University robotics labs, colleges and small workshops want a desktop robot arm with a gripper that they can order from a catalogue, bolt to a bench and program the same day. It has six axes, handles test pieces and light parts, and goes back into a cupboard after class. One person must be able to carry it. Loads may not drop when power fails or someone hits the stop button.

It works in dry rooms, several hours a day. It runs from an outside 48 V, 300 W supply and talks to a host by USB-C or CAN.

The maker is a small machine-building shop. At this volume it won't pay for moulds, dies or casting patterns, and its fitters work at a bench with hand tools and an arbor press.

| Need | Target or limit |
|---|---|
| Volume | 400 a year |
| Reach, shoulder axis to tool face | 649 mm |
| Payload in the gripper, any pose | 3 kg |
| Short lift at the tool face, 30 s | 7 kg (69 N) |
| Speed of every axis | at least 180°/s |
| Sweep round the base | at least 270° |
| Power lost with 3 kg at full stretch | pose is held |
| Stop button | drive power off within 1.5 s, even if software fails |
| Work width | up to 60 mm |
| Grip at the middle of the gripping faces | at least 40 N; each finger bears 80 N |
| Repeatability | ±1 mm |
| Mass with gripper | at most 6.5 kg |
| Folded, with gripper, plugs out | within 500 x 320 x 130 mm |
| Cost to make | under 3,500 dollars |

# The design

## What full stretch asks of each axis

The gripping point lies 192 mm past the wrist pitch axis, so 3 kg there hangs 318 + 233 + 192 = 743 mm from the shoulder: 29.4 N x 0.743 m = 21.8 N m. The arm's estimated link masses add about 12. The short lift gives 69 N x 0.649 m = 45 N m, plus the same 12.

| Axis | 3 kg, N m | 7 kg, N m | Drive rated / peak | Brake at the joint |
|---|---|---|---|---|
| J2 shoulder | 34 | 57 | 39 / 60 | 50 |
| J3 elbow | 16.7 | 27 | 16.9 / 32 | 24 |
| J4 roll, J5 pitch | 6 | 7 | 7.2 / 15 | 10 |

J1 carries no weight, only inertia. About 2.3 kg m² brought to 3.5 rad/s in 0.2 s takes 40 N m, so it shares J2's drive. J6 takes the wrist drive, which saves another size.

## Folding sets the elbow

The upper link is 318 mm. The forearm's 222 and the tool's 98 make nearly the same again, so the arm folds in half. The forearm's axis lies 71 mm above J3. Folded, the wrist barrel then passes about 7 mm over the shoulder drum.

| Choice | Taken | Weighed | Why it loses |
|---|---|---|---|
| Folded forearm | above the link | beside it | 93 + 42 = 135 mm wide, over 130 |
| Gearing | three-stage planetary kits | strain wave gears | less play, but dearer in all six joints |
| Elbow drive | small diameter, longer case | the shoulder's size | 67 mm across where 47 does, and more mass for J2, which has 5 N m to spare |
| Holding | brakes on the rotors | brakes on the outputs | 34 N m to hold instead of 34 / 92.6 = 0.37 |
| Upper link | two milled halves | one casting | needs a pattern |
| Cable past J1 | outside loop | slip ring | the sweep is limited, so a loop does it for less |

## One drive pattern, two diameters

Every joint is a cartridge with a frameless motor, a planetary set, a crossed roller bearing and a driver board. J1 and J2 are 67 mm across, the others 47.

- J1, J2: 0.5 N m x 92.6 x 0.95³ = 39.7 N m, rated at 39; 3100 rpm / 92.6 gives 200°/s.
- J3: 0.125 x 158.4 x 0.95³ = 17.0 N m, rated at 16.9, also at 200°/s.
- J4 to J6: 0.125 x 68 x 0.95³ = 7.3 N m, rated at 7.2 and limited to 300°/s.

A lug on each output flange meets a hard stop 3° beyond the controlled travel. Magnets on rotor and output give the joint's absolute angle.

## Holding a load without power

Planetary gears run backward, so the five axes that a load can turn, J6 with one gripped off its axis, get spring-applied brakes. They lie inside the motor's front end winding and add no length. Each J2 spring gives 6 N/mm x 0.9 mm = 5.4 N, and there are six. On a cone at 30° to the axis, with an assumed friction of 0.4, that makes 0.4 x 32.4 N x 20.6 mm / sin 30° = 0.53 N m, or about 50 N m at the joint. A flat disc would give half, 25 N m, and drop the load. The bus feeds the coils, so losing the bus applies the brakes.

## A hollow arm that a cutter can reach

The upper link parts on its middle plane, so that a mill reaches its hollow. Its forks hold J2 and J3 on both sides, by the output on one and by a ball bearing on a hollow stub on the other. The forearm is a 42 mm tube with a 36 mm bore. Just ahead of its joint with the adapter, the short lift puts 14 N m / 3350 mm³ = 4 MPa on it.

| Pieces | Material | Process and what it asks |
|---|---|---|
| Base box, link halves, elbow housing, forearm, wrist bracket, gripper frame, sliders | 6061 | milled; rounded inner corners, open hollows |
| Shoulder bracket | 7075 | milled; J2's torque passes its narrow neck |
| Column, tool flange, roll mount, forearm adapter, output flanges, rotor shafts | 7075 | turned |
| Drive cases, clamp rings, lids, end plates, caps, roll barrel | 6061 | turned; barrel also milled |
| Shoulder and elbow covers, wrist cap, fingers, tray | PA12 | sintered; catches and ribs need no mould |
| Base plate; connector and side panels | 6061; 5052 | laser cut |
| Brake bodies; armatures | S235; DC01 | turned and milled; laser cut, turned, ground |
| Brake linings | phenolic laminate, standing for resin-bonded friction material | turned |
| Guide rods; racks and pinion | hardened shaft steel; C45 | ground; toothed |
| Finger pads | NBR | cut from sheet |

Motors, gear kits, bearings, connectors and the gripper's gearmotor are bought.

## Gripping 60 mm work

A gearmotor turns a pinion between two racks, and each rack moves one jaw 35 mm along two rods. The motor's 1.6 N m at 5.4 mm radius gives 148 N on each rack. The work lies 64 mm ahead of the rods, the racks push 3.25 mm behind them, and the bushes span 16.2 mm, so grip = 148 x (1 - 2µ x 3.25 / 16.2) / (1 + 2µ x 64 / 16.2): 79 N at a friction of 0.1, 59 N at 0.17. A motor of 1.1 N m would leave 41 N there. The driver allows no more than 1.6, since each finger bears 80 N. That is too much if the bushes run at 0.05, where the grip is 104 N, so the limit must be set from each gripper's measured grip.

The motor has a spring-applied brake, which the bus lets off. Without it only friction would keep the jaws shut when power fails. Brake and stronger motor take 10 mm of length and about 50 g.

## Cables across turning joints

One chain of power and CAN runs from board to board. It loops outside at J1 and J4, passes J2 and J3 through their hollow stubs, and leaves the wrist on J5's axis, where bending the joint only twists it. At J1's ends the trunk cable draws out 54 mm, and a half turn in the base stores 64. Gripper wires pass J6 through its encoder tube.

The stop button acts twice without the controller. It turns off the bus switch after 0.3 to 0.45 s, and it feeds a relay that drops within 1.2 s if that fails. A current sink then slows the motors.

## Building and servicing

1. Build six drives on the bench.
2. Join J1, column and box; fit the lid, cables and base plate.
3. Screw on the shoulder bracket, slide in J2, close the covers.
4. Screw one link half to J2, add the elbow with J3 and J4, then the second half; plug in the link's harness and tape on its caps and panels.
5. Add forearm, wrist and gripper; zero the joints.

The link's harness plugs in under the taped caps, so it is changed without opening a drive.

## Check against the brief

| Target | Verdict |
|---|---|
| 400 a year | met: no moulds, dies or patterns |
| Reach 649 mm | met: 318 + 233 + 98 |
| 3 kg in any pose | not shown for J3, where 29.4 N x 0.425 m = 12.5 N m for the load and an estimated 4.2 for the arm beyond it make 16.7 of 16.9 N m: that part must be weighed, and J3 given a stronger motor if it is heavier. The other drives bear it (J2 34 of 39); the pads need a friction of 29.4 / (2 x 59) = 0.25, to be tested. To hold twice the weight, as a friction grip should, they must prove to have 0.5 |
| 7 kg for 30 s | not shown: J2 needs 57 of its 60 N m peak, 12 of them estimated, with little left to accelerate, so the wider gears below must also allow a higher peak; heating to be tested. That no load may drop is missed here: at full reach J2 and J3 may slip if power fails |
| 180°/s | met: 200 at the slowest axes |
| 270° sweep | met: 300° |
| Holds 3 kg unpowered | to be tested: at a friction of 0.4 J2's brake holds 1.47 times the load and J3's 1.44, but the lining's friction and wear and the gripper's hold are unproven |
| Stop in 1.5 s | 1.2 s by design; to be tested |
| 60 mm work | met: 70 mm |
| 40 N grip, 80 N on a finger | grip 59 N at the higher friction, to be tested; at 80 N a finger sees about 20 MPa of the roughly 45 that sintered PA12 bears once, but fatigue and creep are unproven and need a test too |
| ±1 mm | missed with the arm upright; met at full reach by this sum, to be tested: J1's gear kit is ordered with 0.1° of play at most, which is 1.13 mm at full reach, or ±0.57, where 0.25° would make ±1.4. J5, which bears no weight when J4 is turned 90°, adds ±0.21 with its 0.25°, so ±0.78 in all. With the arm upright J2 and J3 bear no weight either, and J2's ±0.57, J3's ±0.72 and J5's ±0.21 make ±1.5; with 0.1° in J3 and J5 too it would be ±0.95, which leaves 0.05 for encoder error and bending, both still to be worked out. Approaching from one side should help. J2 takes J1's kit, so that their drives stay alike |
| 6.5 kg | met: 5.5 kg, estimated, which leaves 1 kg for the stronger brakes and wider gears below |
| Folded size | met: about 464 x 260 x 113 mm |
| 48 V, 300 W | met: J2 and J3 lifting together give 177 W, which takes about 260 with the losses of gears and motors; the controller caps the sum. USB-C and CAN sockets are in the rear panel |
| Several hours a day, dry rooms | not shown: the drives are closed and have no fans, so their heat at rated load and the life of gears and bearings must be calculated, then tried |
| Cost | not costed, so open until quotes and shop hours are added up before release; planetary kits, one drive pattern and mould-free parts serve it, the finer gear kits, the brakes and the wider gears to come don't |

Weak spots, all still open:

- With 7 kg at full reach, J2 and J3 may slip if power fails, since their brakes hold 50 and 24 N m of the 57 and 27. A stronger J2 brake would leave no room under the gears' 60 N m. So both joints need stronger brakes and wider gears to bear them; the sizes are to be worked out, and the link's forks must widen for the longer, heavier drives.
- With the arm upright, play makes ±1.5 mm. The gear kits of J3 and J5 must have 0.1° at most too, and will cost more.
- The shoulder bracket's neck sees an estimated 190 MPa at peak, and more once J2's brake is stronger, to be tested. 7075-T6 yields at about 500 but lasts under reversing loads only to some 160, so the neck must be thickened unless a fatigue sum clears it.
- The trunk cable stays out as a wider loop until someone pushes it home for packing. Whether that suits you is still to be asked.

The model that follows doesn't have the stronger brakes, wider gears and wider forks for J2 and J3 yet. They hold up its release, because without them a load of 7 kg can fall. Nor does it have the finer kits for J3 and J5, which hold it up too, because you asked for ±1 mm.

design.py (build123d, millimetres) builds the pieces and their assembly, and ends with product, the parts list, where each made piece names the folder of its shop programs. Its other words: bodies: what moves as one, the first standing still; joins: how the copies of a body hold; joints: a tree, each at 0 in the pose drawn; stops: copies that meet at the end of a range; couples: gears, screws, belts and cables; springs: their two ends; cables: drawn only; order: each copy with the way it comes from, and how far; show: about six seconds of the product at work; stands: false if it is held, hung or bolted down; mounted: what a wall, door or bench holds; yearly: how many are made in a year; spec: the ratings, loads, sizes and flows of such a product; drives: what moves each axis; tools: tool points with their payload. Part 1 of 4:

FILE: design.py
"""Six-axis desktop arm, 649 mm reach and 3 kg payload, with a two-finger gripper."""

import functools
import math
from bisect import bisect
from collections import defaultdict
from dataclasses import dataclass, replace

from build123d import *


# ---- Axes and pose
SHOULDER_Z = 142  # J2 above the table
UPPER = 318  # J2 to J3
OFFSET = 71  # J3 to the forearm's axis
FORE = 222  # along that axis to J5
FLANGE_X = 98  # J5 to the tool face
LIFT = 41
UNFOLD = 28.5
ROLL = -3
TRAVEL = {"J1": (-150, 150), "J2": (0, 190), "J3": (0, 180), "J4": (-150, 150), "J5": (-90, 90), "J6": (-150, 150)}  # from folded

# ---- Fits, on the diameter
PRESS = 0.02  # ground pins and bushes in reamed holes
PLATE_PRESS = 0.04  # end plates in their case
SLIP = 0.02
SEAT = 0.01  # bearing rings: tight, or on the ring that floats loose by as much
BOND = 0.04
ALIGN = 0.16  # round a ring that is bonded where its shaft puts it
SQUEEZE = 0.4  # of rubber in its hole
PILOT = 0.06
FLOAT = 0.5  # end room of a ring that floats
NIP = 0.15  # gap behind a clamp, so that it presses the narrowest bearing of a lot
BARB = 0.6
LEAD = 0.3  # lead-in chamfer
SEAM = 0.5  # between links that turn on each other
SUNK = 0.2  # screws under a curved face or a seating one
PITCH = {1.6: 0.35, 2: 0.4, 2.5: 0.45, 3: 0.5, 4: 0.7}
CLEAR = {1.6: 1.8, 2: 2.2, 2.5: 2.9, 3: 3.4, 4: 4.5}
CAP_HEAD = {2: 3.8, 2.5: 4.5, 3: 5.5, 4: 7}  # ISO 4762
FLAT_HEAD = {1.6: 3, 2: 4.48, 2.5: 5.6, 3: 6.72, 4: 8.96}  # ISO 10642; M1.6 to DIN 965
HEAD_RIM = {1.6: 0.26}  # above the cone
KEY = {1.6: 1.2, 2: 1.5, 2.5: 2, 3: 2.5, 4: 3}

# ---- Harness
BUS, TOOL_LEAD, TRUNK, LOOP, WRIST_LEAD = 2.6, 1.6, 6, 4.5, 4  # across the bus's wires, the gripper's, and the three jacketed runs outside
HEADERS = {  # board connectors, each with its plug: depth, width, height, ways, pitch
    "Bus socket": (7, 13, 2, 4, 2), "Inlet header": (7, 9, 2, 2, 2), "Resistor header": (7, 17, 2, 6, 2),  # Molex Pico-Lock 2.0
    "Stop header": (7, 5.75, 4.25, 2, 1.25), "CAN header": (7, 7, 4.25, 3, 1.25), "USB header": (7, 8.25, 4.25, 4, 1.25),  # JST GH
    "Tool header": (6, 6, 2.9, 4, 1)}  # JST SH

# ---- Joint drives: z = 0 is the mounting face, the output points to +z
WALL = 2.5  # of the flange that a drive is screwed to
HUB = WALL + SEAM  # output face
CLAMP = 2.5
CASE_FRONT = -4
WEB = 1.5  # end plates, lid and bearing shoulder
LIP, BOSS = 0.8, 4.2  # behind and round the rotor bearings
WAVE_WASHER = (12.8, 14.6, 0.15, 0.7)  # bore, outside, sheet, working height; 1.5 high when free
STACK = 10  # stator laminations
BOARD_ROOM = 3.3  # on each side of the driver board
BOARD_D, BOARD_T, BOARD_BORE = 37, 1.2, 4.5
POST_R, POST_D = 15.5, 5
SOCKET_X, TOOL_HEADER = 11.5, (6.7, 11.4, 180)  # on the driver board: the bus sockets, and x, y and heading of the gripper's
PHASE_ANGLE, PHASE_R, PHASE_PITCH = 130, 15, 1.6  # where the motor's leads come through
SENSOR_R, SENSOR_LEAD = 16.8, 1.3  # the five wires of the thermistor and the Hall sensors: their holes along that angle, and across their sleeve
ROTOR_BEARING, BEARING_SHOULDER = (10, 15, 4), 11.6
SUN_SHANK, SUN_BORE, ROTOR_SHAFT_BORE, SUN_SOCKET_L = 6, 4.4, 6.1, 6  # the shank is a hexagon
TUBE_D, TUBE_BORE, TUBE_L, TUBE_GAP = 4, 3, 53, 0.4  # it ends that far from the board
LINER_BORE, LINER_OUT, LINER_COLLAR = 2, 1, 1.2  # in J6's tube; it stands out toward the board
MAGNET_T, MAGNET_GAP, ENCODER_D, ENCODER_HUB = 1.5, 0.3, 21, 11.5  # the rotor's ring
OUTPUT_MAGNET, MAGNET_ROOM = (6, 3), 2.5  # outside and length; its recess in the rotor shaft
ROTOR_SENSOR_R, OUTPUT_SENSOR_R = ENCODER_D / 2 + 0.25, OUTPUT_MAGNET[0] / 2 + 1.8
CARRIER_T, GEAR_GAP = 1.2, 0.2
CASE_DOWEL, CASE_DOWEL_FOOT = (3, 12), -9.7  # through the clamp ring into the flange that carries the drive
SPIGOT, SPIGOT_FOOT = 8, -6.5  # both pilots of the output flange
LUG_FOOT, LUG_CORNER, STOP_ANGLE, OVERRUN = 0.3, 1.4, -90, 3  # the hard stop lies 3 degrees beyond the controller's range
LOCK_L, LOCK_SUNK = 5, 0.1  # set screws that reach 0.6 into the ring gear
NOTCH_W, NOTCH_DEPTH = 12, 9  # a bus plug lies in it before it is pushed home
STUB_SHOULDER, STUB_END, LID_BORE = -60, -64.5, 22
STUB_BORE, STUB_NOSE = 16, 4  # the nose stands out through the support bearing and carries the stub board
STUB_BOARD_D, STUB_BOARD_PLAY, STUB_SOCKET_X, STUB_TAIL_X = 18, 0.2, 0, -5.7  # on it: the socket, and the holes for the tail to the driver board, clear of the stub's wall
TIE, TIE_X, TIE_SPAN, TIE_HOLE = (1.8, 0.8), 5.3, 8.4, 2.2  # the cable tie behind the plug: width and thickness; its two holes

# ---- Holding brakes: springs apply them, a coil lets them off; each lies inside its motor's front end winding
BRAKED = ("J2", "J3", "J4", "J5", "J6")  # the axes that weight can turn
BRAKE_PRESS = 0.07  # the steel body stays tight in a warm case
POLE_H, YOKE_T, OUTER_POLE_W, COIL_PLAY = 3.4, 0.8, 0.8, 0.1  # the poles' height counts from the ring gear
BRAKE_GAP, ARMATURE_T, ARMATURE_H = 0.2, 0.8, 1.7  # its stroke, its plate, and its rim with the hollow cone
DOGS, DOG_W, DOG_L, DOG_ROOT_R, DOG_PLAY = 3, 3, 1.8, 1.1, 0.2  # round the bearing: they centre the armature and take its torque
CONE_ANGLE, LINING_T, LINING_W, WEAR_ROOM = 30, 1, 2, 0.2  # to the axis: too open to lock itself
BEARING_WELL = ROTOR_BEARING[1] + 0.3  # in the rotor's collar, round the front bearing
BRAKE_SPRING, SPRING_HOLE = (0.3, 1.7, 5, 3.7), 1.8  # wire, outside, active coils, free length
SPRING_FITTED = POLE_H - YOKE_T + BRAKE_GAP
BRAKE_SHIM = (13, 14.8, WAVE_WASHER[3])  # behind the rotor's rear bearing; ground to suit, it sets the stroke
BRAKE_LEAD, BRAKE_SLOT_ANGLE, BRAKE_NOTCH, BRAKE_PAD_ANGLE, BRAKE_PAD_PITCH = 0.5, 120, 2, 115, 1.2  # the coil's two wires: their stator slot, their way to it, their holes in the board
LEADS_HOLE, LEADS_SLEEVE = 5.5, (5, 2.5)  # in the rear plate; bore and length of the sleeve that keeps those thin wires off its edges


@dataclass(frozen=True)
class Drive:
    """One size of joint drive."""

    name: str
    od: float
    stator: float
    gap_d: float  # stator's inner diameter
    rotor_bore: float
    winding: float  # height of an end winding
    band: float  # length of the case's rear seat
    bearing: tuple  # crossed roller: bore, outside, width, rollers' circle, roller
    seal: float  # O-ring's bore, 1 mm cord
    mount_r: float
    mounts: int
    output_r: float
    outputs: int  # two of them are dowels
    output_m: float
    dowel: tuple  # length, foot
    lug: tuple  # the output flange's stop lug: radius, width
    support: tuple  # ball bearing on the stub of J2 or J3
    key_angles: tuple  # the case's two dowels, unevenly set
    gears: str
    module: float
    stages: tuple  # planetary, from the output back to the motor: sun's teeth, planets, face width
    rating: tuple  # rated and peak N m, degrees a second
    brake: tuple  # bore and width of its inner pole, the armature's bore, springs

    ring = property(lambda s: s.stator - 2)
    ring_pitch = property(lambda s: s.ring - 4)
    ratios = property(lambda s: [round(1 + s.ring_pitch / (s.module * teeth), 4) for teeth, _, _ in s.stages])
    gear_length = property(lambda s: round(sum(face + CARRIER_T + 2 * GEAR_GAP for _, _, face in s.stages), 1))
    hub = property(lambda s: s.seal + 1.6)
    opening = property(lambda s: s.hub + 0.8)
    window = property(lambda s: 2 * s.lug[0] + 0.6)
    lid_r = property(lambda s: s.stator / 2 + 1.6)
    bearing_back = property(lambda s: -CLAMP - s.bearing[2])
    gear_front = property(lambda s: s.bearing_back - WEB)
    gear_back = property(lambda s: s.gear_front - s.gear_length)
    gear_middle = property(lambda s: s.gear_front - s.gear_length / 2)
    stack_front = property(lambda s: s.gear_back - WEB - 0.5 - s.winding)
    stack_back = property(lambda s: s.stack_front - STACK)
    plate_back = property(lambda s: s.stack_back - s.winding - 0.5 - WEB)
    rear_bearing = property(lambda s: s.plate_back + LIP + WAVE_WASHER[3])
    shaft_front = property(lambda s: s.gear_back - 0.2)
    shaft_end = property(lambda s: s.plate_back - MAGNET_GAP - MAGNET_T)
    board_front = property(lambda s: s.plate_back - BOARD_ROOM)
    board_back = property(lambda s: s.board_front - BOARD_T)
    case_back = property(lambda s: s.board_back - BOARD_ROOM)
    back = property(lambda s: s.case_back - WEB)
    pole_face = property(lambda s: s.gear_back - POLE_H)
    armature_back = property(lambda s: s.pole_face - BRAKE_GAP - ARMATURE_T)
    lining_front = property(lambda s: s.armature_back - WEAR_ROOM)
    lining_d = property(lambda s: s.gap_d - 1)  # it passes the stator with the rotor
    coil_pocket = property(lambda s: (s.brake[0] + 2 * s.brake[1], s.gap_d + 0.4))
    brake_d = property(lambda s: s.coil_pocket[1] + 2 * OUTER_POLE_W)
    spring_spots = property(lambda s: ring_of((s.brake[0] + s.brake[1]) / 2, s.brake[3], 180 / s.brake[3]))
    mount_spots = property(lambda s: ring_of(s.mount_r, s.mounts, 180 / s.mounts))
    clamp_spots = property(lambda s: ring_of(s.mount_r, 2))
    key_spots = property(lambda s: [Rot(0, 0, a) * Pos(s.mount_r, 0, 0) for a in s.key_angles])
    dowel_spots = property(lambda s: ring_of(s.output_r, 2))
    screw_spots = property(lambda s: [at for k, at in enumerate(ring_of(s.output_r, s.outputs)) if k % (s.outputs // 2)])
    lid_spots = property(lambda s: ring_of(s.lid_r, 8, 22.5))  # every other one is for the lid, the rest for what mounts behind it
    lock_spots = property(lambda s: [Rot(0, 0, a) * Pos(s.od / 2, 0, s.gear_middle) * Rot(0, 90, 0) for a in range(0, 360, 90)])


# Flank pressure in the output stages, rated and at peak: 1080 and 1330 MPa in J1 and J2, 980 and 1350 in J3, 800 and 1160 in the wrist; the stages behind have less
LARGE = Drive("Large", 67, 60, 43, 33, 4.1, 16, (30, 55, 10, 42.1, 3.8), 34, 30.25, 8, 11, 8, 4, (16, -8.5), (26.3, 10.5), (30, 37, 4), (90, 225),
              "Large", 0.5, ((32, 5, 5), (30, 3, 2.4), (30, 3, 1.8)), (39, 60, 200), (29, 3.1, 30.2, 6))
SMALL = Drive("Small", 47, 40, 25.5, 17, 3.6, 8, (20, 36, 8, 27.7, 3), 23, 20.5, 6, 7.25, 6, 3, (14, -8), (16.6, 8), (20, 27, 4), (60, 300),
              "Wrist", 0.4, ((25, 5, 4.2), (29, 3, 2.5), (29, 3, 2)), (7.2, 15, 300), (15, 1.9, 15.6, 3))
LONG = replace(SMALL, gears="Elbow", stages=((25, 5, 6.6), (17, 3, 3.5), (17, 3, 2.1)), rating=(16.9, 32, 200))  # the small drive's parts in a longer case
DRIVES = {"J1": LARGE, "J2": LARGE, "J3": LONG, "J4": SMALL, "J5": SMALL, "J6": SMALL}
MOTOR_SLOTS, MOTOR_POLES, RING_POLES = 18, 20, 18  # the encoder ring has one pair less than the motor: together they are a vernier

# ---- Base
PLATE_T, PLATE_W, PLATE_BACK = 4.76, 112, -69
TABLE_HOLES = [(x, y) for x in (-58, 37) for y in (-51.5, 51.5)]  # M5 with ISO 7089 washers
BOX_R, BOX_TOP, BOX_BACK = 46, 46, -68.5
BOX_WALL, BOX_ROOF, BOX_REAR_WALL = 2.5, 4.5, 5
BOX_BOSSES = [(-63, -40.5), (-63, 40.5), (0, -41), (0, 41), (35.5, -20.5), (35.5, 20.5)]
COLUMN_R, COLUMN_TOP, COLUMN_FOOT = 39, 92, 45
COLUMN_SCREW_R = 36.3
TRUNK_X, TRUNK_Z, TRUNK_HOLE = -57, 108, 8  # where the trunk cable leaves the box and enters the shoulder
EYELET, EYELET_BORE, EYELET_FLARE = (10, 12, 2.5), 6.6, 15  # the trunk's guide in the roof: hole, flange, height; the flare keeps a bend to three diameters
BOW_AT, BOW_R = (-10.5, -15.5, 24), 3 * TRUNK  # the trunk's spare length lies in a half turn about this point
TRAY_WALL, TRAY_PLAY, TRAY_BACK, TRAY_EAR, TRAY_HOLES = 1.2, 0.5, -34, (6.5, 2), (2, 7)  # its tray; ears: width and thickness, and their holes in J1's lid
CLIP_AT, CLIP_BOSS, CLIP = (-44, -27.5, 35.5), 9, (9.5, 9.5, 1.2)  # the trunk's clip under the roof: its screw, its boss; width, reach, thickness
PANEL, PANEL_Z = (82, 32, 1.52), 25  # connector panel
PANEL_SCREWS = [(u, v) for u in (-38, 38) for v in (-6, 9)]
PANEL_SOCKETS = {"Power socket": (-24.5, 16), "Stop socket": (-5.5, 12), "CAN socket": (11, 12), "USB socket": (27.3, 12)}  # place and thread
SOCKET_PINS = {"Power socket": 2, "Stop socket": 2, "CAN socket": 3}
GX = {12: (9.5, 2, 6.5, 3.5, 9.6, 5.4, 1), 16: (11.5, 2.5, 7.5, 4.5, 13.2, 7.6, 2)}  # front, flange, back, solder cups, bore, pins' circle, pin
MAIN_BOARD, MAIN_BOARD_X, STANDOFF_L = (76, 56, 1.6), -9, 7
STANDOFFS = [(u, v) for u in (-34, 34) for v in (-24, 24)]
MAIN_SOCKETS = {"Inlet header": (-24.5, 23.5, 90), "Stop header": (-14.5, 24.5, 90), "CAN header": (-25.5, -24.5, -90), "USB header": (-16, -24.5, -90),
                "Bus socket": (18.3, 0, 180), "Resistor header": (18, 23.5, 90)}  # x, y, heading; no two take the same plug
RESISTOR, RESISTOR_HOLE, RESISTOR_AT = (20.7, 15.8, 5), 5.3, (-33, 34)  # TO-247 body, its hole from the end, that hole on the plate

# ---- Shoulder, about J2
FORK = 31.5  # inner faces of the upper link's cheeks
SIDE = FORK - SEAM  # half width of what turns between them
FOOT_Z = COLUMN_TOP + SEAM - SHOULDER_Z
FOOT_T, FOOT_R, SADDLE_TOP, SADDLE_Y, SADDLE_LOW = 6, 36.8, -22, 17, -37
HOOP_R, HOOP_Y, HOOP_ROOT, HOOP_WAY = 35, (-25, -15), -28, 36  # round the rear of J2; the harness's way under it
COLLAR_R, COLLAR_Y, COLLAR_ROOT_R, FOOT_RIM_Y = 34.5, 21, 5.5, 12  # round the front of J2; the foot's rim stops short of it
COLLAR_NECK_Z = SADDLE_LOW + COLLAR_ROOT_R
COLLAR_PLAY, COLLAR_LIP = 0.3, (0.35, 1)  # the left cover round the collar; the land on its edge: wide and deep
COVER_LIFT, GROOVE_END_T = 1, 0.8  # the left cover goes over the collar so much too high; its groove's floor thins to this at the ends
DRUM = [(34.5, SIDE), (36.5, 28), (37.5, 10)]  # radius, half width
COVER_WALL = 2
GROOVE_R, GROOVE_W, DRUM_ROOM = 35.4, 16, 33.9
SHOULDER_ROWS = [(FOOT_Z, 39, 39, 1), (-36, 39, 39, 1), (-26, 39, 37.5, 1.15), (-17, 38.6, 34, 1.9), (-8, 37.6, 30.6, 3), (-1, 36.6, 29.6, 3.6)]  # z, half length, half width, fullness
COVER_SCREWS, COVER_SCREW_Z = (142, 165), -46  # bearings from the front

# ---- Upper link, about J2, along -x
CAP_Y, CAP_T = 46.5, 1.5
SHOULDER_CAP, ELBOW_CAP = 52, 38
SHOULDER_CHEEK, ELBOW_CHEEK = (32, -55), (25.5, 40.5)  # radius at the inner face, length of the tail
SHOULDER_SLOT, ELBOW_SLOT = 42, 40
WAIST = 25
LINK_ROWS = [  # x, half width, half height of the flat side, top, bottom
    (-316, 36, 20, 24.5, 24.8), (-304, 35.5, 18, 23, 25), (-290, 35, 16.5, 22, 25), (-276, 31, 16, 22, 25), (-262, 26, 16, 22, 25),
    (-250, WAIST, 16, 22, 25), (-84, WAIST, 16, 22, 25), (-72, 25.6, 16, 22, 25), (-58, 30.5, 16, 22, 25), (-44, 37, 17, 23.3, 25.3),
    (-28, 38.5, 21, 27.5, 28), (-14, 37.5, 24, 30.2, 30.2), (-6, 36.5, 24, 30.4, 30.4)]
LINK_POCKETS = [(12, -22.8, 19.8), (17.5, -20.7, 19.2), (22.3, -17, 16.8)]  # depth, bottom, top
FLARE_POCKETS = [(-61, -36, 26.5), (-284, -272, 26.5)]  # from x, to x, depth
SHOULDER_CHANNEL = [(-21, -31, 41), (-21, -39, 38), (-21, -47, 34), (-36, -54, 30)]  # from x, to x, floor
ELBOW_CHANNEL = [(14, 24.5, 41), (15, 29, 38), (15, 35, 34.5), (30, 43, 28.5)]
CHANNEL_W, GRIP_L = 7, 4  # a rubber sleeve grips the harness in each channel
SLEEVES = {"J2": (26, 37.3), "J3": (19.5, 37.3)}  # from the axis, from the middle plane
COILS, COIL_Y = {"J2": (14.5, 18.5), "J3": (12.5, 16.1)}, (39, 43.3)  # the harness's coils under the caps, at the channel's end and the stub's
COIL_START = 25  # degrees from the channel
SIDE_PANEL, SIDE_PANEL_X = (112, 19, 0.76), -167
LINK_SCREWS, LINK_DOWELS, LINK_DOWEL_L = (-209, -167, -125), (-244, -86), 12
LINK_SEATS = {"J2": 5, "J3": 4.5}  # metal under the output screws

# ---- Elbow, about the forearm's axis above J3
LEG_ANGLE, LEG_HALF, LEG_Y = 55, 22.5, 27
BARREL_R, ELBOW_R = 27.2, 25.5
NECK_END, FOREARM_R = 90, 21
NECK_ROWS = [  # x, half width, bottom, top, fullness below
    (-4, BARREL_R, BARREL_R, BARREL_R, 1), (26, BARREL_R, BARREL_R, BARREL_R, 1), (40, BARREL_R, 33, BARREL_R, 1.1), (50, BARREL_R, 34.5, BARREL_R, 1.15),
    (59, BARREL_R, 30.5, 27.1, 1.2), (67, BARREL_R, 25.8, 25.7, 1.2), (75, 25.4, 22.6, 23.3, 1.1), (83, 22.2, 21.2, 21.4, 1), (NECK_END, FOREARM_R, FOREARM_R, FOREARM_R, 1)]
LEG_POCKET = (26.5, 69, 24.3, 19)  # from, to along the leg, half width, floor
LEG_HOLE, LEG_WAY = 11, (12, 20.2, 17)  # for J3's outgoing lead and its plug; the groove in J3's bore: across, from the axis, deep
ROLL_X, ROLL_MOUNT_T, ROLL_WALL = 61.5, 5, 3  # J4's mounting face
ROLL_BOSS_D, ROLL_BOSS, ROLL_POCKET, ROLL_HEADS = 35.4, 9, 3.3, 2.7  # the mount's boss, its pocket for the stop lug, its counterbores
ROLL_SCREW_R, NECK_BEARING = 15.3, (25, 37, 7)
ELBOW_COVER_X, HOOD, HOOD_MOUTH, HOOD_CABLE_Z = 3.5, (5, 24, 13, 32), 1, 27.6  # hood: from x, to x, width, top
TUBE_BORE_D, TUBE_SEAT, TUBE_SEAT_L = 36, 38, 32
TUBE_SCREWS, TUBE_SCREW_X = (-25, 25), (96.5, 116.5)  # under the forearm
LOOP_X, LOOP_SEAT, LOOP_HOLE = 108, 20.2, 7  # where the roll cable enters the forearm
LOOP_SLOT, LOOP_BUNG = 10, (182, 6)  # the adapter's slot for its guide; the bung that grips it: place and length

# ---- Wrist, about J5
WRIST_R, WRIST_Y = 29, 25.5
WRIST_BORE, WRIST_WAY_X = 53, 25.3
WAIST_DEPTH = 1.7  # a case's waist, where the wrist cap catches
CAP_KEY, CAP_KEY_R, CAP_KEY_DEPTH, PRY_NOTCH = 4, 25.8, 4, (8, 1.2)  # the wrist cap's key rib, and the notch underneath to prise it by
LEAD_OPENING, LEAD_BUSH_T = (12, 7), 0.8  # upright, in the wrist cap; the bush's flange on it
LEAD_BOW_R, LEAD_PLUG_Y = 4 * WRIST_LEAD, 26.6  # the lead's quarter turn out of that bush, on J5's axis; where it meets its plug, from J6's axis
CATCH_T, CATCH_ANGLE, LID_RELIEF = 1.2, 28, 0.8
FOREARM_ROWS = [(NECK_END + SEAM - FORE, FOREARM_R, FOREARM_R), (-48, FOREARM_R, FOREARM_R), (-38, 21.8, 21.8), (-28, 23.6, 24), (-18, 24.6, 26.6), (-8, 24.6, 28.1), (-2, 24.6, 28.3)]  # x, half width, half height
BRACKET_R, BRACKET_Y, BRACKET_X, BRACKET_FRONT, BRACKET_SEAT, BRACKET_BEVEL = 21, 41, 29.7, 34, 4.5, 1.5
TOOL_X = BRACKET_X + 3 - SMALL.back  # J6's mounting face
ROLL_BARREL_R, ROLL_RIMS = 24.8, ((26, 7), (27.5, 5.5))  # radius and length, rear and front
RIM_NOTCH, RIM_EAR_R, RIM_EAR_W, RIM_EAR_ANGLE = 14, 26.2, 4.8, 35  # a notch on each side of the rear rim, and the ears beside it
RIM_DOWEL, RIM_DOWEL_ANGLE, LID_GAP = 2.5, 159, 0.4
LEAD_SLOT_W, LEAD_PLUG_X, LEAD_PLUG_L = 4.8, 63, 9
LEAD_PLUG_BACK = LEAD_PLUG_X + LEAD_SLOT_W / 2 - LEAD_PLUG_L
NOTCH_PLAY, NOTCH_TONGUE = 0.15, 1.5  # round the covers in those notches; their two tongues, which reach under the barrel
TOOL_D, TOOL_SCREW_R, TOOL_FLOOR = 46, 20, 3
TOOL_RECESS = 1.7  # in the tool flange's back, for J6's pilot
TOOL_SOCKET, TOOL_KEY, TOOL_PINS = (6.8, 3.8), (6, 4), (2, 0.5, 2.7)  # across and high; its oblong foot; the gripper's pins: pitch, across, long

# ---- Gripper, about J5
FRAME_Y, FRAME_Z, FRAME_T, FRAME_END_T, FRAME_FRONT = 56.5, 19.5, 4, 5, 133.5
ROD_X, ROD_Z, ROD_D = 128.5, 14, 5
ROD_PLAY, ROD_THREAD, BUSH = 0.03, 7.5, (ROD_D, 7, 5)
ROD_SUNK = 1.5  # the rods end so far under the outer faces, in reamed bores through the end walls
ROD_HALF, ROD_SINK_R = FRAME_Y - ROD_SUNK, FLAT_HEAD[3] / 2 - ROD_SUNK
SLIDER_X, SLIDER_FRONT, SLIDER_W, FINGER_Z = 122, 135, 16.5, 24
LOBE_H, LOBE_GAP = 1.5, 3  # the two oval flanges on a slider's outer face; the gap lets a cutter between them
STROKE = FRAME_Y - FRAME_END_T - SLIDER_W
GRIP_MOTOR_D, GRIP_MOTOR_X, GRIP_MOTOR_L, GRIP_EAR_R, GRIP_EAR_ANGLE, GRIP_SHAFT = 33, 95, 26.5, 20, 45, 4  # its length includes a brake
GRIP_WELL = (7.6, 4)  # in the motor's back, round its pins: across and deep
MODULE, PINION_TEETH, BACKLASH = 0.6, 18, 0.06
PINION_R = MODULE * PINION_TEETH / 2
RACK_X, RACK_W, RACK_BACK, RACK_END, RACK_GAPS = 122.5, 5.5, 9.5, -40.5, range(-21, 3)
RACK_SCREW_Y, FINGER_SCREW_Y, FINGER_SCREWS = 13.5, 8.8, (7, -7, 20, -20)
FINGER_FOOT, FINGER_KNEE, FINGER_TIP, TIP_Z = 4.5, 151, 214.5, 4
FINGER_STEP = 2  # from the heel down to the blade
KNEE_Z = FINGER_Z - FINGER_STEP
PAD_T, PAD_X = 1, 170


# ---- Frames
def facing(origin, z, x):
    return Location(Plane(origin, x_dir=x, z_dir=z))


def ring_of(radius, count, start=0):
    return [Rot(0, 0, start + 360 * k / count) * Pos(radius, 0, 0) for k in range(count)]


def lifted(spots, z, turn=Location()):
    return [Pos(0, 0, z) * at * turn for at in spots]


def side_plane(y):
    """Sketch plane with the link's x and z, at y; its normal is -y."""
    return Plane.XZ.offset(-y)


FLIP = Rot(180, 0, 0)
J1_FACE = Pos(0, 0, COLUMN_TOP - WALL)
PITCH_FACE = facing((0, SIDE - WALL, 0), (0, 1, 0), (1, 0, 0))  # J2, J3 and J5, from their axes
J4_FACE = facing((ROLL_X, 0, 0), (1, 0, 0), (0, 0, -1))
J6_FACE = facing((TOOL_X, 0, 0), (1, 0, 0), (0, -1, 0))
CLOCK = {"J1": 180, "J2": 90, "J3": -75, "J4": 0, "J5": 180, "J6": 0}  # turns each case's notch toward its cable
J3_AT = Pos(0, 0, -OFFSET)
LEG = Plane(J3_AT * Rot(0, 90 - LEG_ANGLE, 0))  # z runs up the leg, x toward its front
LEG_BACK = Plane(LEG.from_local_coords((-LEG_HALF, 0, 0)), x_dir=LEG.z_dir, z_dir=-LEG.x_dir)
HARNESS_HOLE = Pos(6, -18.7, -26)  # from the leg's pocket down to J3
LEG_WAY_AT = J3_AT * PITCH_FACE * Rot(0, 0, CLOCK["J3"]) * Pos(LEG_WAY[1], 0, WALL - 2 * SIDE) * FLIP
PANEL_AT = facing((BOX_BACK, 0, PANEL_Z), (-1, 0, 0), (0, -1, 0))
TRAY_SPOTS = [J1_FACE * Rot(0, 0, CLOCK["J1"]) * Pos(0, 0, LARGE.back - TRAY_EAR[1]) * LARGE.lid_spots[k] * FLIP for k in TRAY_HOLES]
TRUNK_AT = facing((-COLUMN_R, 0, TRUNK_Z - SHOULDER_Z), (-1, 0, 0), (0, 1, 0))
COVER_SPOTS = {side: [Rot(0, 0, side * a) * Pos(COLUMN_R - SUNK, 0, COVER_SCREW_Z) * Rot(0, 90, 0) for a in COVER_SCREWS] for side in (1, -1)}
TUBE_SPOTS = [Rot(a, 0, 0) * Pos(x, 0, SUNK - FOREARM_R) * FLIP for x in TUBE_SCREW_X for a in TUBE_SCREWS]
ROLL_SCREW_SPOTS = ring_of(ROLL_SCREW_R, 3, 60)
ROLL_DOWEL_SPOT = Pos(ROLL_SCREW_R, 0, 0)
RIM_SPOTS = [*ring_of(RIM_EAR_R, 2, RIM_EAR_ANGLE), *ring_of(RIM_EAR_R, 2, -RIM_EAR_ANGLE)]
RIM_DOWEL_SPOT = Rot(0, 0, RIM_DOWEL_ANGLE) * Pos(RIM_EAR_R, 0, 0)
TOOL_SPOTS = ring_of(TOOL_SCREW_R, 4)  # clear of the guide rods, so that a key reaches them when the jaws are open
TOOL_DOWEL_SPOT = Rot(0, 0, 135) * Pos(TOOL_SCREW_R, 0, 0)
ROD_SPOTS = [facing((ROD_X, side * FRAME_Y, z), (0, side, 0), (1, 0, 0)) for side in (1, -1) for z in (ROD_Z, -ROD_Z)]
EAR_SPOTS = ring_of(GRIP_EAR_R, 2, GRIP_EAR_ANGLE)


def along_tool(x, y=0, z=0):
    return facing((x, y, z), (1, 0, 0), (0, -1, 0))


# ---- Features that many pieces share; each works at the open Locations
def section(points):
    """The half section (radius, z) of a round piece; a third number chamfers that corner."""
    corners = []
    for k, (r, z, *ease) in enumerate(points):
        here = Vector(r, 0, z)
        beside = [Vector(p[0], 0, p[1]) for p in (points[k - 1], points[(k + 1) % len(points)])]
        corners += [here + (p - here).normalized() * ease[0] for p in beside] if ease else [here]
    return Face(Wire.make_polygon(corners))


def turned(points, mode=Mode.ADD):
    add(Solid.revolve(section(points), 360, Axis.Z), mode=mode)


def sleeve(bore, outside, low, high, ease=0):
    edge = (ease,) if ease else ()
    inner = edge if bore else ()
    turned([(bore / 2, low, *inner), (outside / 2, low, *edge), (outside / 2, high, *edge), (bore / 2, high, *inner)])


def drilled(d, depth, point=False):
    turned([(0, 0), (d / 2, 0), (d / 2, -depth), (0, -depth - 0.3 * d * point)], Mode.SUBTRACT)


def bored(d, depth):
    """A seat with its lead-in."""
    turned([(0, 0), (d / 2 + LEAD, 0), (d / 2, -LEAD), (d / 2, -depth), (0, -depth)], Mode.SUBTRACT)


def tapped(m, depth):
    """A blind thread, drilled three pitches deeper."""
    core, floor = (m - PITCH[m]) / 2, depth + 3 * PITCH[m]
    turned([(0, 0), (m / 2, 0), (m / 2, -depth), (core, -depth), (core, -floor), (0, -floor - 0.6 * core)], Mode.SUBTRACT)


def countersunk(m, depth):
    head, hole = FLAT_HEAD[m] / 2 + HEAD_RIM.get(m, 0), CLEAR[m] / 2
    turned([(0, 0.5), (head + 0.5, 0.5), (hole, hole - head), (hole, -depth), (0, -depth)], Mode.SUBTRACT)


def stop_window(s, joint):
    """The opening for a drive's hub, widened to the arc that its stop lug sweeps."""
    low, high = (STOP_ANGLE + end + side * OVERRUN for end, side in zip(TRAVEL[joint], (-1, 1)))
    near, far, half = s.hub / 2 - 2, s.window, s.lug[1] / 2
    corners = [(low, near, -half), (low, far, -half), *((low + (high - low) * k / 6, far, 0) for k in range(1, 6)), (high, far, half), (high, near, half)]
    with BuildSketch() as window:
        Polygon((0, 0), *(Vector(x, y).rotate(Axis.Z, angle) for angle, x, y in corners), align=None)
        Circle(s.window / 2, mode=Mode.INTERSECT)
        fillet([v for v in window.vertices() if math.hypot(v.X, v.Y) > s.lug[0] and abs(v.Y) > 0.01], LUG_CORNER)
        Circle(s.opening / 2)
    return window.sketch


def drive_flange(s, joint, face):
    """Window, screw holes and dowel holes in the wall that carries a drive."""
    extrude(face * stop_window(s, joint), WALL, dir=Plane(face).z_dir, mode=Mode.SUBTRACT)
    with Locations([face * Rot(0, 0, CLOCK[joint]) * at for at in lifted(s.mount_spots, WALL)]):
        countersunk(2.5, WALL)
    with Locations([face * Rot(0, 0, CLOCK[joint]) * at for at in lifted(s.key_spots, WALL)]):
        drilled(CASE_DOWEL[0] + SLIP, WALL)


def output_holes(s, face, seat, pilot=True):
    """Pilot, dowel and screw holes in the seat that lies on a drive's output."""
    holes = [(s.dowel_spots, s.output_m + SLIP), (s.screw_spots, CLEAR[s.output_m])] + [([Location()], SPIGOT + SLIP)] * pilot
    for spots, d in holes:
        with Locations([face * at for at in lifted(spots, HUB + seat)]):
            drilled(d, seat)


def even(rows, count):
    """Rows at even steps, on curves that pass through the given ones and never overshoot them."""
    rates = [[(v - u) / (b[0] - a[0]) for u, v in zip(a, b)] for a, b in zip(rows, rows[1:])]
    slopes = [rates[0], *([2 * p * q / (p + q) if p * q > 0 else 0 for p, q in zip(a, b)] for a, b in zip(rates, rates[1:])), rates[-1]]
    out = []
    for i in range(count):
        x = rows[0][0] + (rows[-1][0] - rows[0][0]) * i / (count - 1)
        k = min(bisect([r[0] for r in rows], x), len(rows) - 1) - 1
        h = rows[k + 1][0] - rows[k][0]
        t = (x - rows[k][0]) / h
        out.append([(1 + 2 * t) * (1 - t) ** 2 * a + t * (1 - t) ** 2 * h * p + t * t * (3 - 2 * t) * b + t * t * (t - 1) * h * q for a, b, p, q in zip(rows[k], rows[k + 1], slopes[k], slopes[k + 1])])
    return out


def oval(place, left, right, low, high, fullness):
    """Four conic quarters, from the bottom round by the right; fullness 1 is an ellipse, more is squarer."""
    quarters = [((0, -low), (right, -low), (right, 0)), ((right, 0), (right, high), (0, high)), ((0, high), (-left, high), (-left, 0)), ((-left, 0), (-left, -low), (0, -low))]
    return Wire([Edge.make_bezier(*(place(*p) for p in q), weights=[1, math.sqrt(0.5) * f, 1]) for q, f in zip(quarters, fullness)])


# ---- Joint drives: made pieces
def drive_case(s):
    outer, seat, ring, stator = s.od / 2, (s.bearing[1] - SEAT) / 2, (s.ring + BOND) / 2, (s.stator + BOND) / 2
    waist = (s.gear_back + 1.5, s.case_back + s.band)
    with BuildPart() as case:
        turned([(outer, CASE_FRONT, LEAD), (outer, waist[0]), (outer - WAIST_DEPTH, waist[0]), (outer - WAIST_DEPTH, waist[1]), (outer, waist[1]), (outer, s.case_back, LEAD),
                (stator, s.case_back, LEAD), (stator, s.stack_front), (ring, s.stack_front, LEAD), (ring, s.gear_front), (seat - 2.5, s.gear_front),
                (seat - 2.5, s.bearing_back), (seat, s.bearing_back), (seat, CASE_FRONT, LEAD)])
        with Locations(lifted(s.mount_spots, CASE_FRONT)):
            tapped(2.5, 6.2)
        with Locations(lifted(s.clamp_spots, CASE_FRONT)):
            tapped(2, 5)
        with Locations(lifted(s.key_spots, CASE_FRONT)):
            drilled(CASE_DOWEL[0] - PRESS, CASE_FRONT - CASE_DOWEL_FOOT + 1, point=True)
        with Locations(lifted(s.lid_spots, s.case_back, FLIP)):
            tapped(1.6, 5.8)
        with Locations(s.lock_spots):
            drilled(3, 5)
        with Locations((0, 0, s.case_back)):
            Box(s.od + 2, NOTCH_W, 2 * NOTCH_DEPTH, mode=Mode.SUBTRACT)  # cable notches
    return case.part


def clamp_ring(s):
    bore, relief, seat = s.hub / 2 + 0.15, s.bearing[1] / 2 - 3, (s.bearing[1] + PILOT) / 2  # the bore squeezes the O-ring by 15%
    with BuildPart() as ring:
        turned([(bore, 0, LEAD), (s.od / 2, 0, LEAD), (s.od / 2, CASE_FRONT + NIP), (seat, CASE_FRONT + NIP), (seat, -CLAMP), (relief, -CLAMP), (relief, 0.3 - CLAMP), (bore, 0.3 - CLAMP, LEAD)])
        with Locations(s.mount_spots):
            drilled(CLEAR[2.5], -CASE_FRONT)
        with Locations(s.key_spots):
            drilled(CASE_DOWEL[0] + SLIP, -CASE_FRONT)
        with Locations(lifted(s.clamp_spots, -SUNK)):
            countersunk(2, -CASE_FRONT)
    return ring.part


def output_flange(s):
    hub, root, bore = s.hub / 2, s.seal / 2 + 0.1, (TUBE_D - PRESS) / 2
    with BuildPart() as flange:
        turned([(bore, HUB + 1.5), (SPIGOT / 2, HUB + 1.5, LEAD), (SPIGOT / 2, HUB), (hub, HUB), (hub, -0.4), (root, -0.4), (root, -1.7), (hub, -1.7),
                (hub, -CLAMP, LEAD), (SPIGOT / 2, -CLAMP), (SPIGOT / 2, SPIGOT_FOOT, LEAD), (bore, SPIGOT_FOOT)])
        lug_plane, relief = Plane(Pos(0, 0, LUG_FOOT) * Rot(0, 0, STOP_ANGLE)), s.lug[1] / 2 + LUG_CORNER
        with BuildSketch(lug_plane) as lug:
            with Locations((hub - 2, 0)):
                Rectangle(s.lug[0], s.lug[1], align=(Align.MIN, Align.CENTER))
            Circle(s.lug[0], mode=Mode.INTERSECT)
            fillet([v for v in lug.vertices() if v.X > hub and abs(v.Y) > 1], LUG_CORNER)
        extrude(amount=HUB - LUG_FOOT)
        with BuildSketch(lug_plane):  # reliefs, so that the lug's flanks are flat down to the hub
            with Locations([(math.sqrt(hub ** 2 - relief ** 2), side * relief) for side in (1, -1)]):
                Circle(LUG_CORNER)
        extrude(amount=HUB - LUG_FOOT, mode=Mode.SUBTRACT)
        with Locations(lifted(s.screw_spots, HUB)):
            drilled(CLEAR[s.output_m], HUB + CLAMP)
        with Locations(lifted(s.dowel_spots, HUB)):
            drilled(s.output_m + SLIP, HUB + CLAMP)
    return flange.part


def front_plate(s):
    """The rotor's front bearing slides in, and the wave washer holds it against the lip."""
    front, seat, outer = s.gear_back, (ROTOR_BEARING[1] + SEAT) / 2, (s.ring + BOND + PLATE_PRESS) / 2
    with BuildPart() as plate:
        turned([(seat - LIP, front), (outer, front, LEAD), (outer, front - WEB), (9, front - WEB), (9, front - BOSS), (seat, front - BOSS, LEAD), (seat, front - LIP), (seat - LIP, front - LIP)])
    return plate.part


def rear_plate(s):
    """Pressed in against the stator; the rotor's rear bearing floats in it on a wave washer, or with a brake stands on a shim."""
    back, seat, outer, boss = s.plate_back, (ROTOR_BEARING[1] + SEAT) / 2, (s.stator + BOND + PLATE_PRESS) / 2, s.rear_bearing - LIP + BOSS
    with BuildPart() as plate:
        turned([(seat - LIP, back), (outer, back), (outer, s.stack_back, LEAD), (outer - 1.1, s.stack_back), (outer - 1.1, back + WEB), (9, back + WEB),
                (9, boss), (seat, boss, LEAD), (seat, back + LIP), (seat - LIP, back + LIP)])
        with Locations(lifted(ring_of(POST_R, 2, 90), back + WEB)):
            sleeve(0, POST_D, -WEB - BOARD_ROOM, 0)
            drilled(2, WEB + BOARD_ROOM)
        with Locations(Rot(0, 0, PHASE_ANGLE) * Pos(PHASE_R, 0, back + WEB)):
            drilled(LEADS_HOLE, WEB)  # for the motor's leads
    return plate.part


def front_bearing(s, braked):
    """The back of the rotor's front bearing. With a brake the wave washer lies ahead of it, and pushes the same way as the brake's springs."""
    return s.gear_back - LIP - WAVE_WASHER[3] * braked - ROTOR_BEARING[2]


def rotor_shaft(s, braked=False):
    """For a brake, the collar that stops the magnet rotor is larger, and carries the lining on its rim."""
    front, back, journal, collar = front_bearing(s, braked), s.rear_bearing + ROTOR_BEARING[2], (ROTOR_BEARING[0] + SEAT) / 2, s.rotor_bore / 2 + 1
    hub, heel, bore, shoulder = (s.rotor_bore - BOND) / 2, s.stack_back + 0.5, ROTOR_SHAFT_BORE / 2, BEARING_SHOULDER / 2
    face = [(collar, front - 0.2)]
    if braked:
        collar = (s.lining_d - BOND) / 2 - LINING_W
        face = [(BEARING_WELL / 2, front - 0.2), (BEARING_WELL / 2, s.lining_front), (collar, s.lining_front, LEAD / 2)]
    with BuildPart() as shaft:
        turned([(bore, s.shaft_front), (journal, s.shaft_front, LEAD), (journal, front), (shoulder, front), (shoulder, front - 0.2), *face, (collar, s.stack_front), (hub, s.stack_front),
                (hub, heel, LEAD), (shoulder, heel), (shoulder, back), (journal, back), (journal, s.shaft_end, LEAD), (3.8, s.shaft_end), (3.8, s.shaft_end + MAGNET_ROOM), (bore, s.shaft_end + MAGNET_ROOM)])
        with BuildSketch(Plane.XY.offset(s.shaft_front)):  # drives the sun
            RegularPolygon((SUN_SHANK + BOND) / 2, 6, major_radius=False)
        extrude(amount=-SUN_SOCKET_L, mode=Mode.SUBTRACT)
    return shaft.part

def brake_body(s):
    """The brake's magnet, in place of the front plate: two ring poles with the coil between them, and the springs in the inner one."""
    front, seat, outer = s.gear_back, (ROTOR_BEARING[1] + SEAT) / 2, (s.ring + BOND + BRAKE_PRESS) / 2
    boss = s.brake[0] / 2
    with BuildPart() as body:
        turned([(seat - LIP, front), (outer, front, LEAD), (outer, front - WEB), (s.brake_d / 2, front - WEB), (s.brake_d / 2, s.pole_face), (seat - LIP, s.pole_face)])
        with BuildSketch(Plane.XY.offset(s.pole_face)) as dogs:
            with PolarLocations(0, DOGS):
                Rectangle(s.brake_d, DOG_W, align=(Align.MIN, Align.CENTER))
            Circle(boss + DOG_L, mode=Mode.INTERSECT)
            if boss > seat:
                Circle(boss)
                fillet([v for v in dogs.vertices() if math.hypot(v.X, v.Y) < boss + 0.01], DOG_ROOT_R)
        extrude(amount=s.armature_back - s.pole_face)
        with Locations(Pos(0, 0, s.armature_back) * FLIP):
            bored(2 * seat, front - LIP - s.armature_back)
        with BuildSketch(Plane.XY.offset(s.pole_face)):
            Circle(s.coil_pocket[1] / 2)
            Circle(s.coil_pocket[0] / 2, mode=Mode.SUBTRACT)
        extrude(amount=POLE_H - YOKE_T, mode=Mode.SUBTRACT)
        with Locations(Rot(0, 0, BRAKE_SLOT_ANGLE) * Pos(s.brake_d / 2, 0, s.pole_face)):
            Box(3 * OUTER_POLE_W, BRAKE_NOTCH, 2 * (POLE_H - WEB), mode=Mode.SUBTRACT)  # for the coil's leads
        with Locations(lifted(s.spring_spots, s.pole_face, FLIP)):
            if s.brake[1] > BRAKE_NOTCH:
                drilled(SPRING_HOLE, POLE_H - YOKE_T)
            else:
                Box(s.brake[1] + 1, BRAKE_NOTCH, 2 * (POLE_H - YOKE_T), mode=Mode.SUBTRACT)  # a narrow pole is slotted: bearing and coil close the slots
    return body.part


def cone_r(s, z):
    """The radius of the brake's cone at a height."""
    return s.lining_d / 2 - (z - s.lining_front + LINING_T) * math.tan(math.radians(CONE_ANGLE))


def brake_armature(s):
    """The springs push its hollow cone onto the lining; the magnet pulls its flat face onto the poles."""
    bore, face = s.brake[2] / 2, s.pole_face - BRAKE_GAP
    rim = face - ARMATURE_H
    with BuildPart() as armature:
        with BuildSketch(Plane.XY.offset(rim)) as outline:
            Circle(s.brake_d / 2)
            Circle(bore, mode=Mode.SUBTRACT)
            with PolarLocations(0, DOGS):
                Rectangle(s.brake[0] / 2 + DOG_L + DOG_PLAY, DOG_W + DOG_PLAY, align=(Align.MIN, Align.CENTER), mode=Mode.SUBTRACT)
            fillet([v for v in outline.vertices() if math.hypot(v.X, v.Y) < bore + DOG_L + DOG_PLAY], LEAD)
            with PolarLocations(s.brake_d / 2, 1, BRAKE_SLOT_ANGLE):
                Circle(BRAKE_NOTCH / 2, mode=Mode.SUBTRACT)  # for the coil's leads
        extrude(amount=ARMATURE_H)
        turned([(0, rim), (cone_r(s, rim), rim), (cone_r(s, s.armature_back), s.armature_back), (0, s.armature_back)], Mode.SUBTRACT)
    return armature.part


def brake_lining(s):
    """A cone, bonded on the shaft's collar and against the magnet rotor."""
    bore, heel = s.lining_d / 2 - LINING_W, s.lining_front - LINING_T
    land = [(s.lining_d / 2, heel)] * (heel - s.stack_front > 0.1)
    with BuildPart() as lining:
        turned([(bore, s.lining_front), (cone_r(s, s.lining_front), s.lining_front), *land, (s.lining_d / 2, s.stack_front), (bore, s.stack_front)])
    return lining.part


def brake_coil(s):
    return round_part(s.coil_pocket[0] + 2 * COIL_PLAY, s.coil_pocket[1] - 2 * COIL_PLAY, POLE_H - YOKE_T - COIL_PLAY)


def lid(s, stub):
    """Closes the case and keeps the rear plate in; the fork's support bearing floats on a stub."""
    bore, nose, tip = (STUB_BORE if stub else LID_BORE) / 2, (SMALL.support[0] - SEAT) / 2, STUB_END - STUB_NOSE
    journal, spigot, rim = (s.support[0] - SEAT) / 2, (s.stator + BOND - PILOT) / 2, s.plate_back - 0.3
    step, seat = [(journal, STUB_END, LEAD), (nose, STUB_END)] * (journal > nose), (STUB_BOARD_D + STUB_BOARD_PLAY) / 2
    rear = [(journal + 1.2, s.back), (journal + 1.2, STUB_SHOULDER), (journal, STUB_SHOULDER), *step,
            (nose, tip, LEAD), (seat, tip, 0.2), (seat, tip + BOARD_T), (bore, tip + BOARD_T)] if stub else [(bore, s.back, 0.5)]
    with BuildPart() as cover:
        turned([(bore, s.case_back, 0.5), (s.stator / 2 - 1.1, s.case_back), (s.stator / 2 - 1.1, rim), (spigot, rim, LEAD), (spigot, s.case_back),
                (s.od / 2, s.case_back), (s.od / 2, s.back), *rear])
        with Locations((0, 0, s.case_back)):
            Box(s.od, NOTCH_W, 10, align=(Align.CENTER, Align.CENTER, Align.MIN), mode=Mode.SUBTRACT)  # cable notches
        with Locations(lifted(s.lid_spots, s.back, FLIP)):
            countersunk(1.6, WEB)
        if not stub:
            with BuildSketch(Plane.XY.offset(s.back)):  # reliefs to lift it by, which the wrist cap's catches pass
                with PolarLocations(0, 4, 45):
                    SlotArc(Edge.make_circle(s.od / 2 - LID_RELIEF + 2, start_angle=-CATCH_ANGLE / 2, end_angle=CATCH_ANGLE / 2), 4)
            extrude(amount=WEB, mode=Mode.SUBTRACT)
    return cover.part


def make_large_case(): return drive_case(LARGE)
def make_small_case(): return drive_case(SMALL)
def make_elbow_case(): return drive_case(LONG)
def make_large_clamp_ring(): return clamp_ring(LARGE)
def make_small_clamp_ring(): return clamp_ring(SMALL)
def make_large_output_flange(): return output_flange(LARGE)
def make_small_output_flange(): return output_flange(SMALL)
def make_large_front_plate(): return front_plate(LARGE)
def make_large_rear_plate(): return rear_plate(LARGE)
def make_small_rear_plate(): return rear_plate(SMALL)
def make_large_rotor_shaft(): return rotor_shaft(LARGE)
def make_large_brake_shaft(): return rotor_shaft(LARGE, braked=True)
def make_small_brake_shaft(): return rotor_shaft(SMALL, braked=True)
def make_large_brake_body(): return brake_body(LARGE)
def make_small_brake_body(): return brake_body(SMALL)
def make_large_brake_armature(): return brake_armature(LARGE)
def make_small_brake_armature(): return brake_armature(SMALL)
def make_large_brake_coil(): return brake_coil(LARGE)
def make_small_brake_coil(): return brake_coil(SMALL)
def make_large_brake_lining(): return brake_lining(LARGE)
def make_small_brake_lining(): return brake_lining(SMALL)
def make_brake_spring(): return round_part(BRAKE_SPRING[1] - 2 * BRAKE_SPRING[0], BRAKE_SPRING[1], SPRING_FITTED)
def make_brake_shim(): return round_part(*BRAKE_SHIM)
def make_large_stub_lid(): return lid(LARGE, stub=True)
def make_small_stub_lid(): return lid(LONG, stub=True)
def make_large_lid(): return lid(LARGE, stub=False)
def make_small_lid(): return lid(SMALL, stub=False)


def make_encoder_tube():
    with BuildPart() as tube:
        sleeve(TUBE_BORE, TUBE_D, 0, TUBE_L)
    return tube.part


def make_driver_board():
    with BuildPart() as board:
        with BuildSketch():
            Circle(BOARD_D / 2)
            Circle(BOARD_BORE / 2, mode=Mode.SUBTRACT)
            with PolarLocations(POST_R, 2, 90):
                Circle(CLEAR[2] / 2, mode=Mode.SUBTRACT)
        extrude(amount=BOARD_T)
    return board.part


def make_stub_board():
    with BuildPart() as board:
        with BuildSketch():
            Circle(STUB_BOARD_D / 2)
            with Locations([(TIE_X, side * TIE_SPAN / 2) for side in (1, -1)]):
                Circle(TIE_HOLE / 2, mode=Mode.SUBTRACT)
        extrude(amount=BOARD_T)
    return board.part


# ---- Joint drives: bought units
def stator_stack(s):
    with BuildPart() as stack:
        sleeve(s.gap_d, s.stator, s.stack_back, s.stack_front)
        with Locations(lifted(ring_of(s.gap_d / 2, MOTOR_SLOTS), s.stack_back + STACK / 2)):
            Box(2.4, 1.2, STACK, mode=Mode.SUBTRACT)  # slot mouths
    return stack.part


def stator_windings(s):
    with BuildPart() as windings:
        for low in (s.stack_front, s.stack_back - s.winding):
            sleeve(s.gap_d + 2.6, s.stator - 3.4, low, low + s.winding, 1)
        for z in (s.stack_front + s.winding, s.stack_back - s.winding):
            with Locations(lifted(ring_of((s.gap_d + s.stator) / 4, MOTOR_SLOTS), z)):
                Box(10, 0.8, s.winding * 1.5, mode=Mode.SUBTRACT)  # between the coils
    return windings.part


def magnet_rotor(s):
    with BuildPart() as rotor:
        sleeve(s.rotor_bore, s.gap_d - 1, s.stack_back, s.stack_front)
        with Locations(lifted(ring_of(s.gap_d / 2 - 0.5, MOTOR_POLES), s.stack_back + STACK / 2)):
            Box(4, 0.5, STACK, mode=Mode.SUBTRACT)  # between the magnets
    return rotor.part


def roller_ring(s, outer):
    """A ring of the crossed roller bearing, from z = 0."""
    bore, outside, width, circle, roller = s.bearing
    p, h, c, ease = circle / 2, 0.707 * roller, width / 2, 0.05 * width
    with BuildPart() as ring:
        if outer:
            turned([(p + 0.25, 0), (outside / 2, 0, ease), (outside / 2, width, ease), (p + 0.25, width), (p + 0.25, c + h), (p + 0.25 + h, c), (p + 0.25, c - h)])
            turned([(outside / 2 + r, c + z * width) for r, z in ((-0.4, -0.02), (0.4, -0.02), (0.4, 0.02), (-0.4, 0.02))], Mode.SUBTRACT)  # its split
        else:
            turned([(bore / 2, 0, ease), (p - 0.25, 0), (p - 0.25, c - h), (p, c - h), (p + h, c), (p, c + h), (p - 0.25, c + h), (p - 0.25, width), (bore / 2, width, ease)])
    return ring.part


def ring_gear(s):
    with BuildPart() as ring:
        sleeve(s.ring_pitch, s.ring, s.gear_back, s.gear_front, 0.4)
        with Locations(s.lock_spots):
            drilled(3.2, LOCK_L + LOCK_SUNK)  # seats for the locking screws
    return ring.part


def gear_stage(s, k):
    """Stage k from the output: the back of its carrier's plate, the back of its planets, and its sun's pitch radius."""
    teeth, _, face = s.stages[k]
    front = s.gear_front - CARRIER_T + GEAR_GAP - sum(width + CARRIER_T + 2 * GEAR_GAP for _, _, width in s.stages[:k])
    return front, front - GEAR_GAP - face, s.module * teeth / 2


def planet_carrier(s, k):
    """A carrier with its planets; the first is the output, the others bear the next sun."""
    front, back, sun = gear_stage(s, k)
    planet = (s.ring_pitch / 2 - sun) / 2
    with BuildPart() as carrier:
        if k == 0:
            journal = (s.bearing[0] + SEAT) / 2
            turned([(SUN_BORE / 2, front), (s.bearing[1] / 2 - 3, front), (s.bearing[1] / 2 - 3, s.bearing_back - 0.3), (journal + 2, s.bearing_back - 0.3), (journal + 2, s.bearing_back),
                    (journal, s.bearing_back), (journal, -CLAMP - NIP, LEAD), ((SPIGOT + PILOT) / 2, -CLAMP - NIP, 0.4), ((SPIGOT + PILOT) / 2, SPIGOT_FOOT - 0.5), (SUN_BORE / 2, SPIGOT_FOOT - 0.5)])
            with Locations(lifted(s.screw_spots, -CLAMP)):
                drilled(s.output_m, s.bearing[2] + 1)
            with Locations(lifted(s.dowel_spots, -CLAMP)):
                drilled(s.output_m - PRESS, -CLAMP - s.dowel[1])
        else:
            ahead = gear_stage(s, k - 1)
            sleeve(SUN_BORE, 2 * (sun + planet + 3), front, front + CARRIER_T)
            sleeve(SUN_BORE, 2 * ahead[2], front + CARRIER_T, ahead[0] - GEAR_GAP)
        with Locations(ring_of(sun + planet, s.stages[k][1], 30)):
            sleeve(0, 2 * planet - 0.2, back, front - GEAR_GAP)
            sleeve(0, 4, front - GEAR_GAP, front)
    return carrier.part


def sun_gear(s):
    front, _, sun = gear_stage(s, len(s.stages) - 1)
    with BuildPart() as gear:
        sleeve(SUN_BORE, 2 * sun, s.gear_back + 0.2, front - GEAR_GAP)
        with BuildSketch(Plane.XY.offset(s.gear_back + 0.2)):
            RegularPolygon(SUN_SHANK / 2, 6, major_radius=False)
            Circle(SUN_BORE / 2, mode=Mode.SUBTRACT)
        extrude(amount=s.shaft_front - SUN_SOCKET_L - s.gear_back - 0.2)
    return gear.part


def make_encoder_ring():
    """Its hub lies against the inner ring of the rotor's rear bearing."""
    with BuildPart() as ring:
        sleeve(ROTOR_BEARING[0] + BOND, ENCODER_D, 0, MAGNET_T)
        sleeve(ROTOR_BEARING[0] + BOND, ENCODER_HUB, MAGNET_T, SMALL.rear_bearing - SMALL.shaft_end)
    return ring.part


# ---- Base
def make_base_plate():
    with BuildPart() as plate:
        with BuildSketch():
            with Locations(((PLATE_BACK + BOX_R) / 2, 0)):
                RectangleRounded(BOX_R - PLATE_BACK, PLATE_W, 3)
            with Locations(TABLE_HOLES):
                Circle(2.75, mode=Mode.SUBTRACT)  # M5 to the table
        extrude(amount=PLATE_T)
        with Locations([Pos(*p) * FLIP for p in BOX_BOSSES]):
            countersunk(4, PLATE_T)
        with Locations([Pos(MAIN_BOARD_X + x, y) * FLIP for x, y in STANDOFFS]):
            countersunk(3, PLATE_T)
        with Locations((*RESISTOR_AT, PLATE_T)):
            drilled(3, PLATE_T)  # M3
    return plate.part


def make_base_box():
    with BuildPart() as box:
        with BuildSketch(Plane.XY.offset(PLATE_T)) as outline:
            Circle(BOX_R)
            Rectangle(-BOX_BACK, 2 * BOX_R, align=(Align.MAX, Align.CENTER))
            fillet(outline.vertices().group_by(Axis.X)[0], 2.5)
        extrude(amount=BOX_TOP - PLATE_T)
        chamfer(box.edges().group_by(Axis.Z)[-1], 1.5)
        with BuildSketch(Plane.XY.offset(PLATE_T)) as room:
            Circle(BOX_R - BOX_WALL)
            Rectangle(-BOX_BACK - BOX_REAR_WALL, 2 * (BOX_R - BOX_WALL), align=(Align.MAX, Align.CENTER))
            with Locations(BOX_BOSSES):
                Circle(4.2, mode=Mode.SUBTRACT)
            fillet([v for v in room.vertices() if min(math.dist((v.X, v.Y), p) for p in BOX_BOSSES) < 4.3], 5)
        extrude(amount=BOX_TOP - BOX_ROOF - PLATE_T, mode=Mode.SUBTRACT)
        with Locations(CLIP_AT):
            sleeve(0, CLIP_BOSS, 0, BOX_TOP - BOX_ROOF - CLIP_AT[2])
        with Locations(Pos(*CLIP_AT) * FLIP):
            tapped(3, 6.2)
        with Locations((0, 0, BOX_TOP)):
            drilled(2 * COLUMN_R + PILOT, BOX_TOP - COLUMN_FOOT)
            drilled(LARGE.od + 0.2, BOX_ROOF)
            with Locations(ring_of(COLUMN_SCREW_R, 6)):
                drilled(CLEAR[3], BOX_ROOF)
            with Locations((TRUNK_X, 0)):
                drilled(EYELET[0], BOX_ROOF)
        with Locations([Pos(*p, PLATE_T) * FLIP for p in BOX_BOSSES]):
            tapped(4, 9)
        with BuildSketch(Plane(PANEL_AT)):
            RectangleRounded(PANEL[0] + 0.4, PANEL[1] + 0.4, 3.5)
        extrude(amount=-PANEL[2], mode=Mode.SUBTRACT)
        with BuildSketch(Plane(PANEL_AT)):
            RectangleRounded(PANEL[0] - 11.6, PANEL[1] - 8, 3.5)
        extrude(amount=-11, mode=Mode.SUBTRACT)
        with Locations([PANEL_AT * Pos(*p, -PANEL[2]) for p in PANEL_SCREWS]):
            tapped(2.5, 5.2)
    return box.part


def make_column():
    bore, top = (LARGE.od + PILOT) / 2, COLUMN_TOP - WALL
    with BuildPart() as column:
        turned([(bore, COLUMN_FOOT, 0.5), (COLUMN_R, COLUMN_FOOT, LEAD), (COLUMN_R, COLUMN_TOP, LEAD), (LARGE.opening / 2, COLUMN_TOP), (LARGE.opening / 2, top), (bore, top),
                (bore, top - 12), (bore + 3, top - 12), (bore + 3, COLUMN_FOOT + 12), (bore, COLUMN_FOOT + 12)])
        drive_flange(LARGE, "J1", J1_FACE)
        with Locations(lifted(ring_of(COLUMN_SCREW_R, 6), COLUMN_FOOT, FLIP)):
            tapped(3, 7.5)
    return column.part
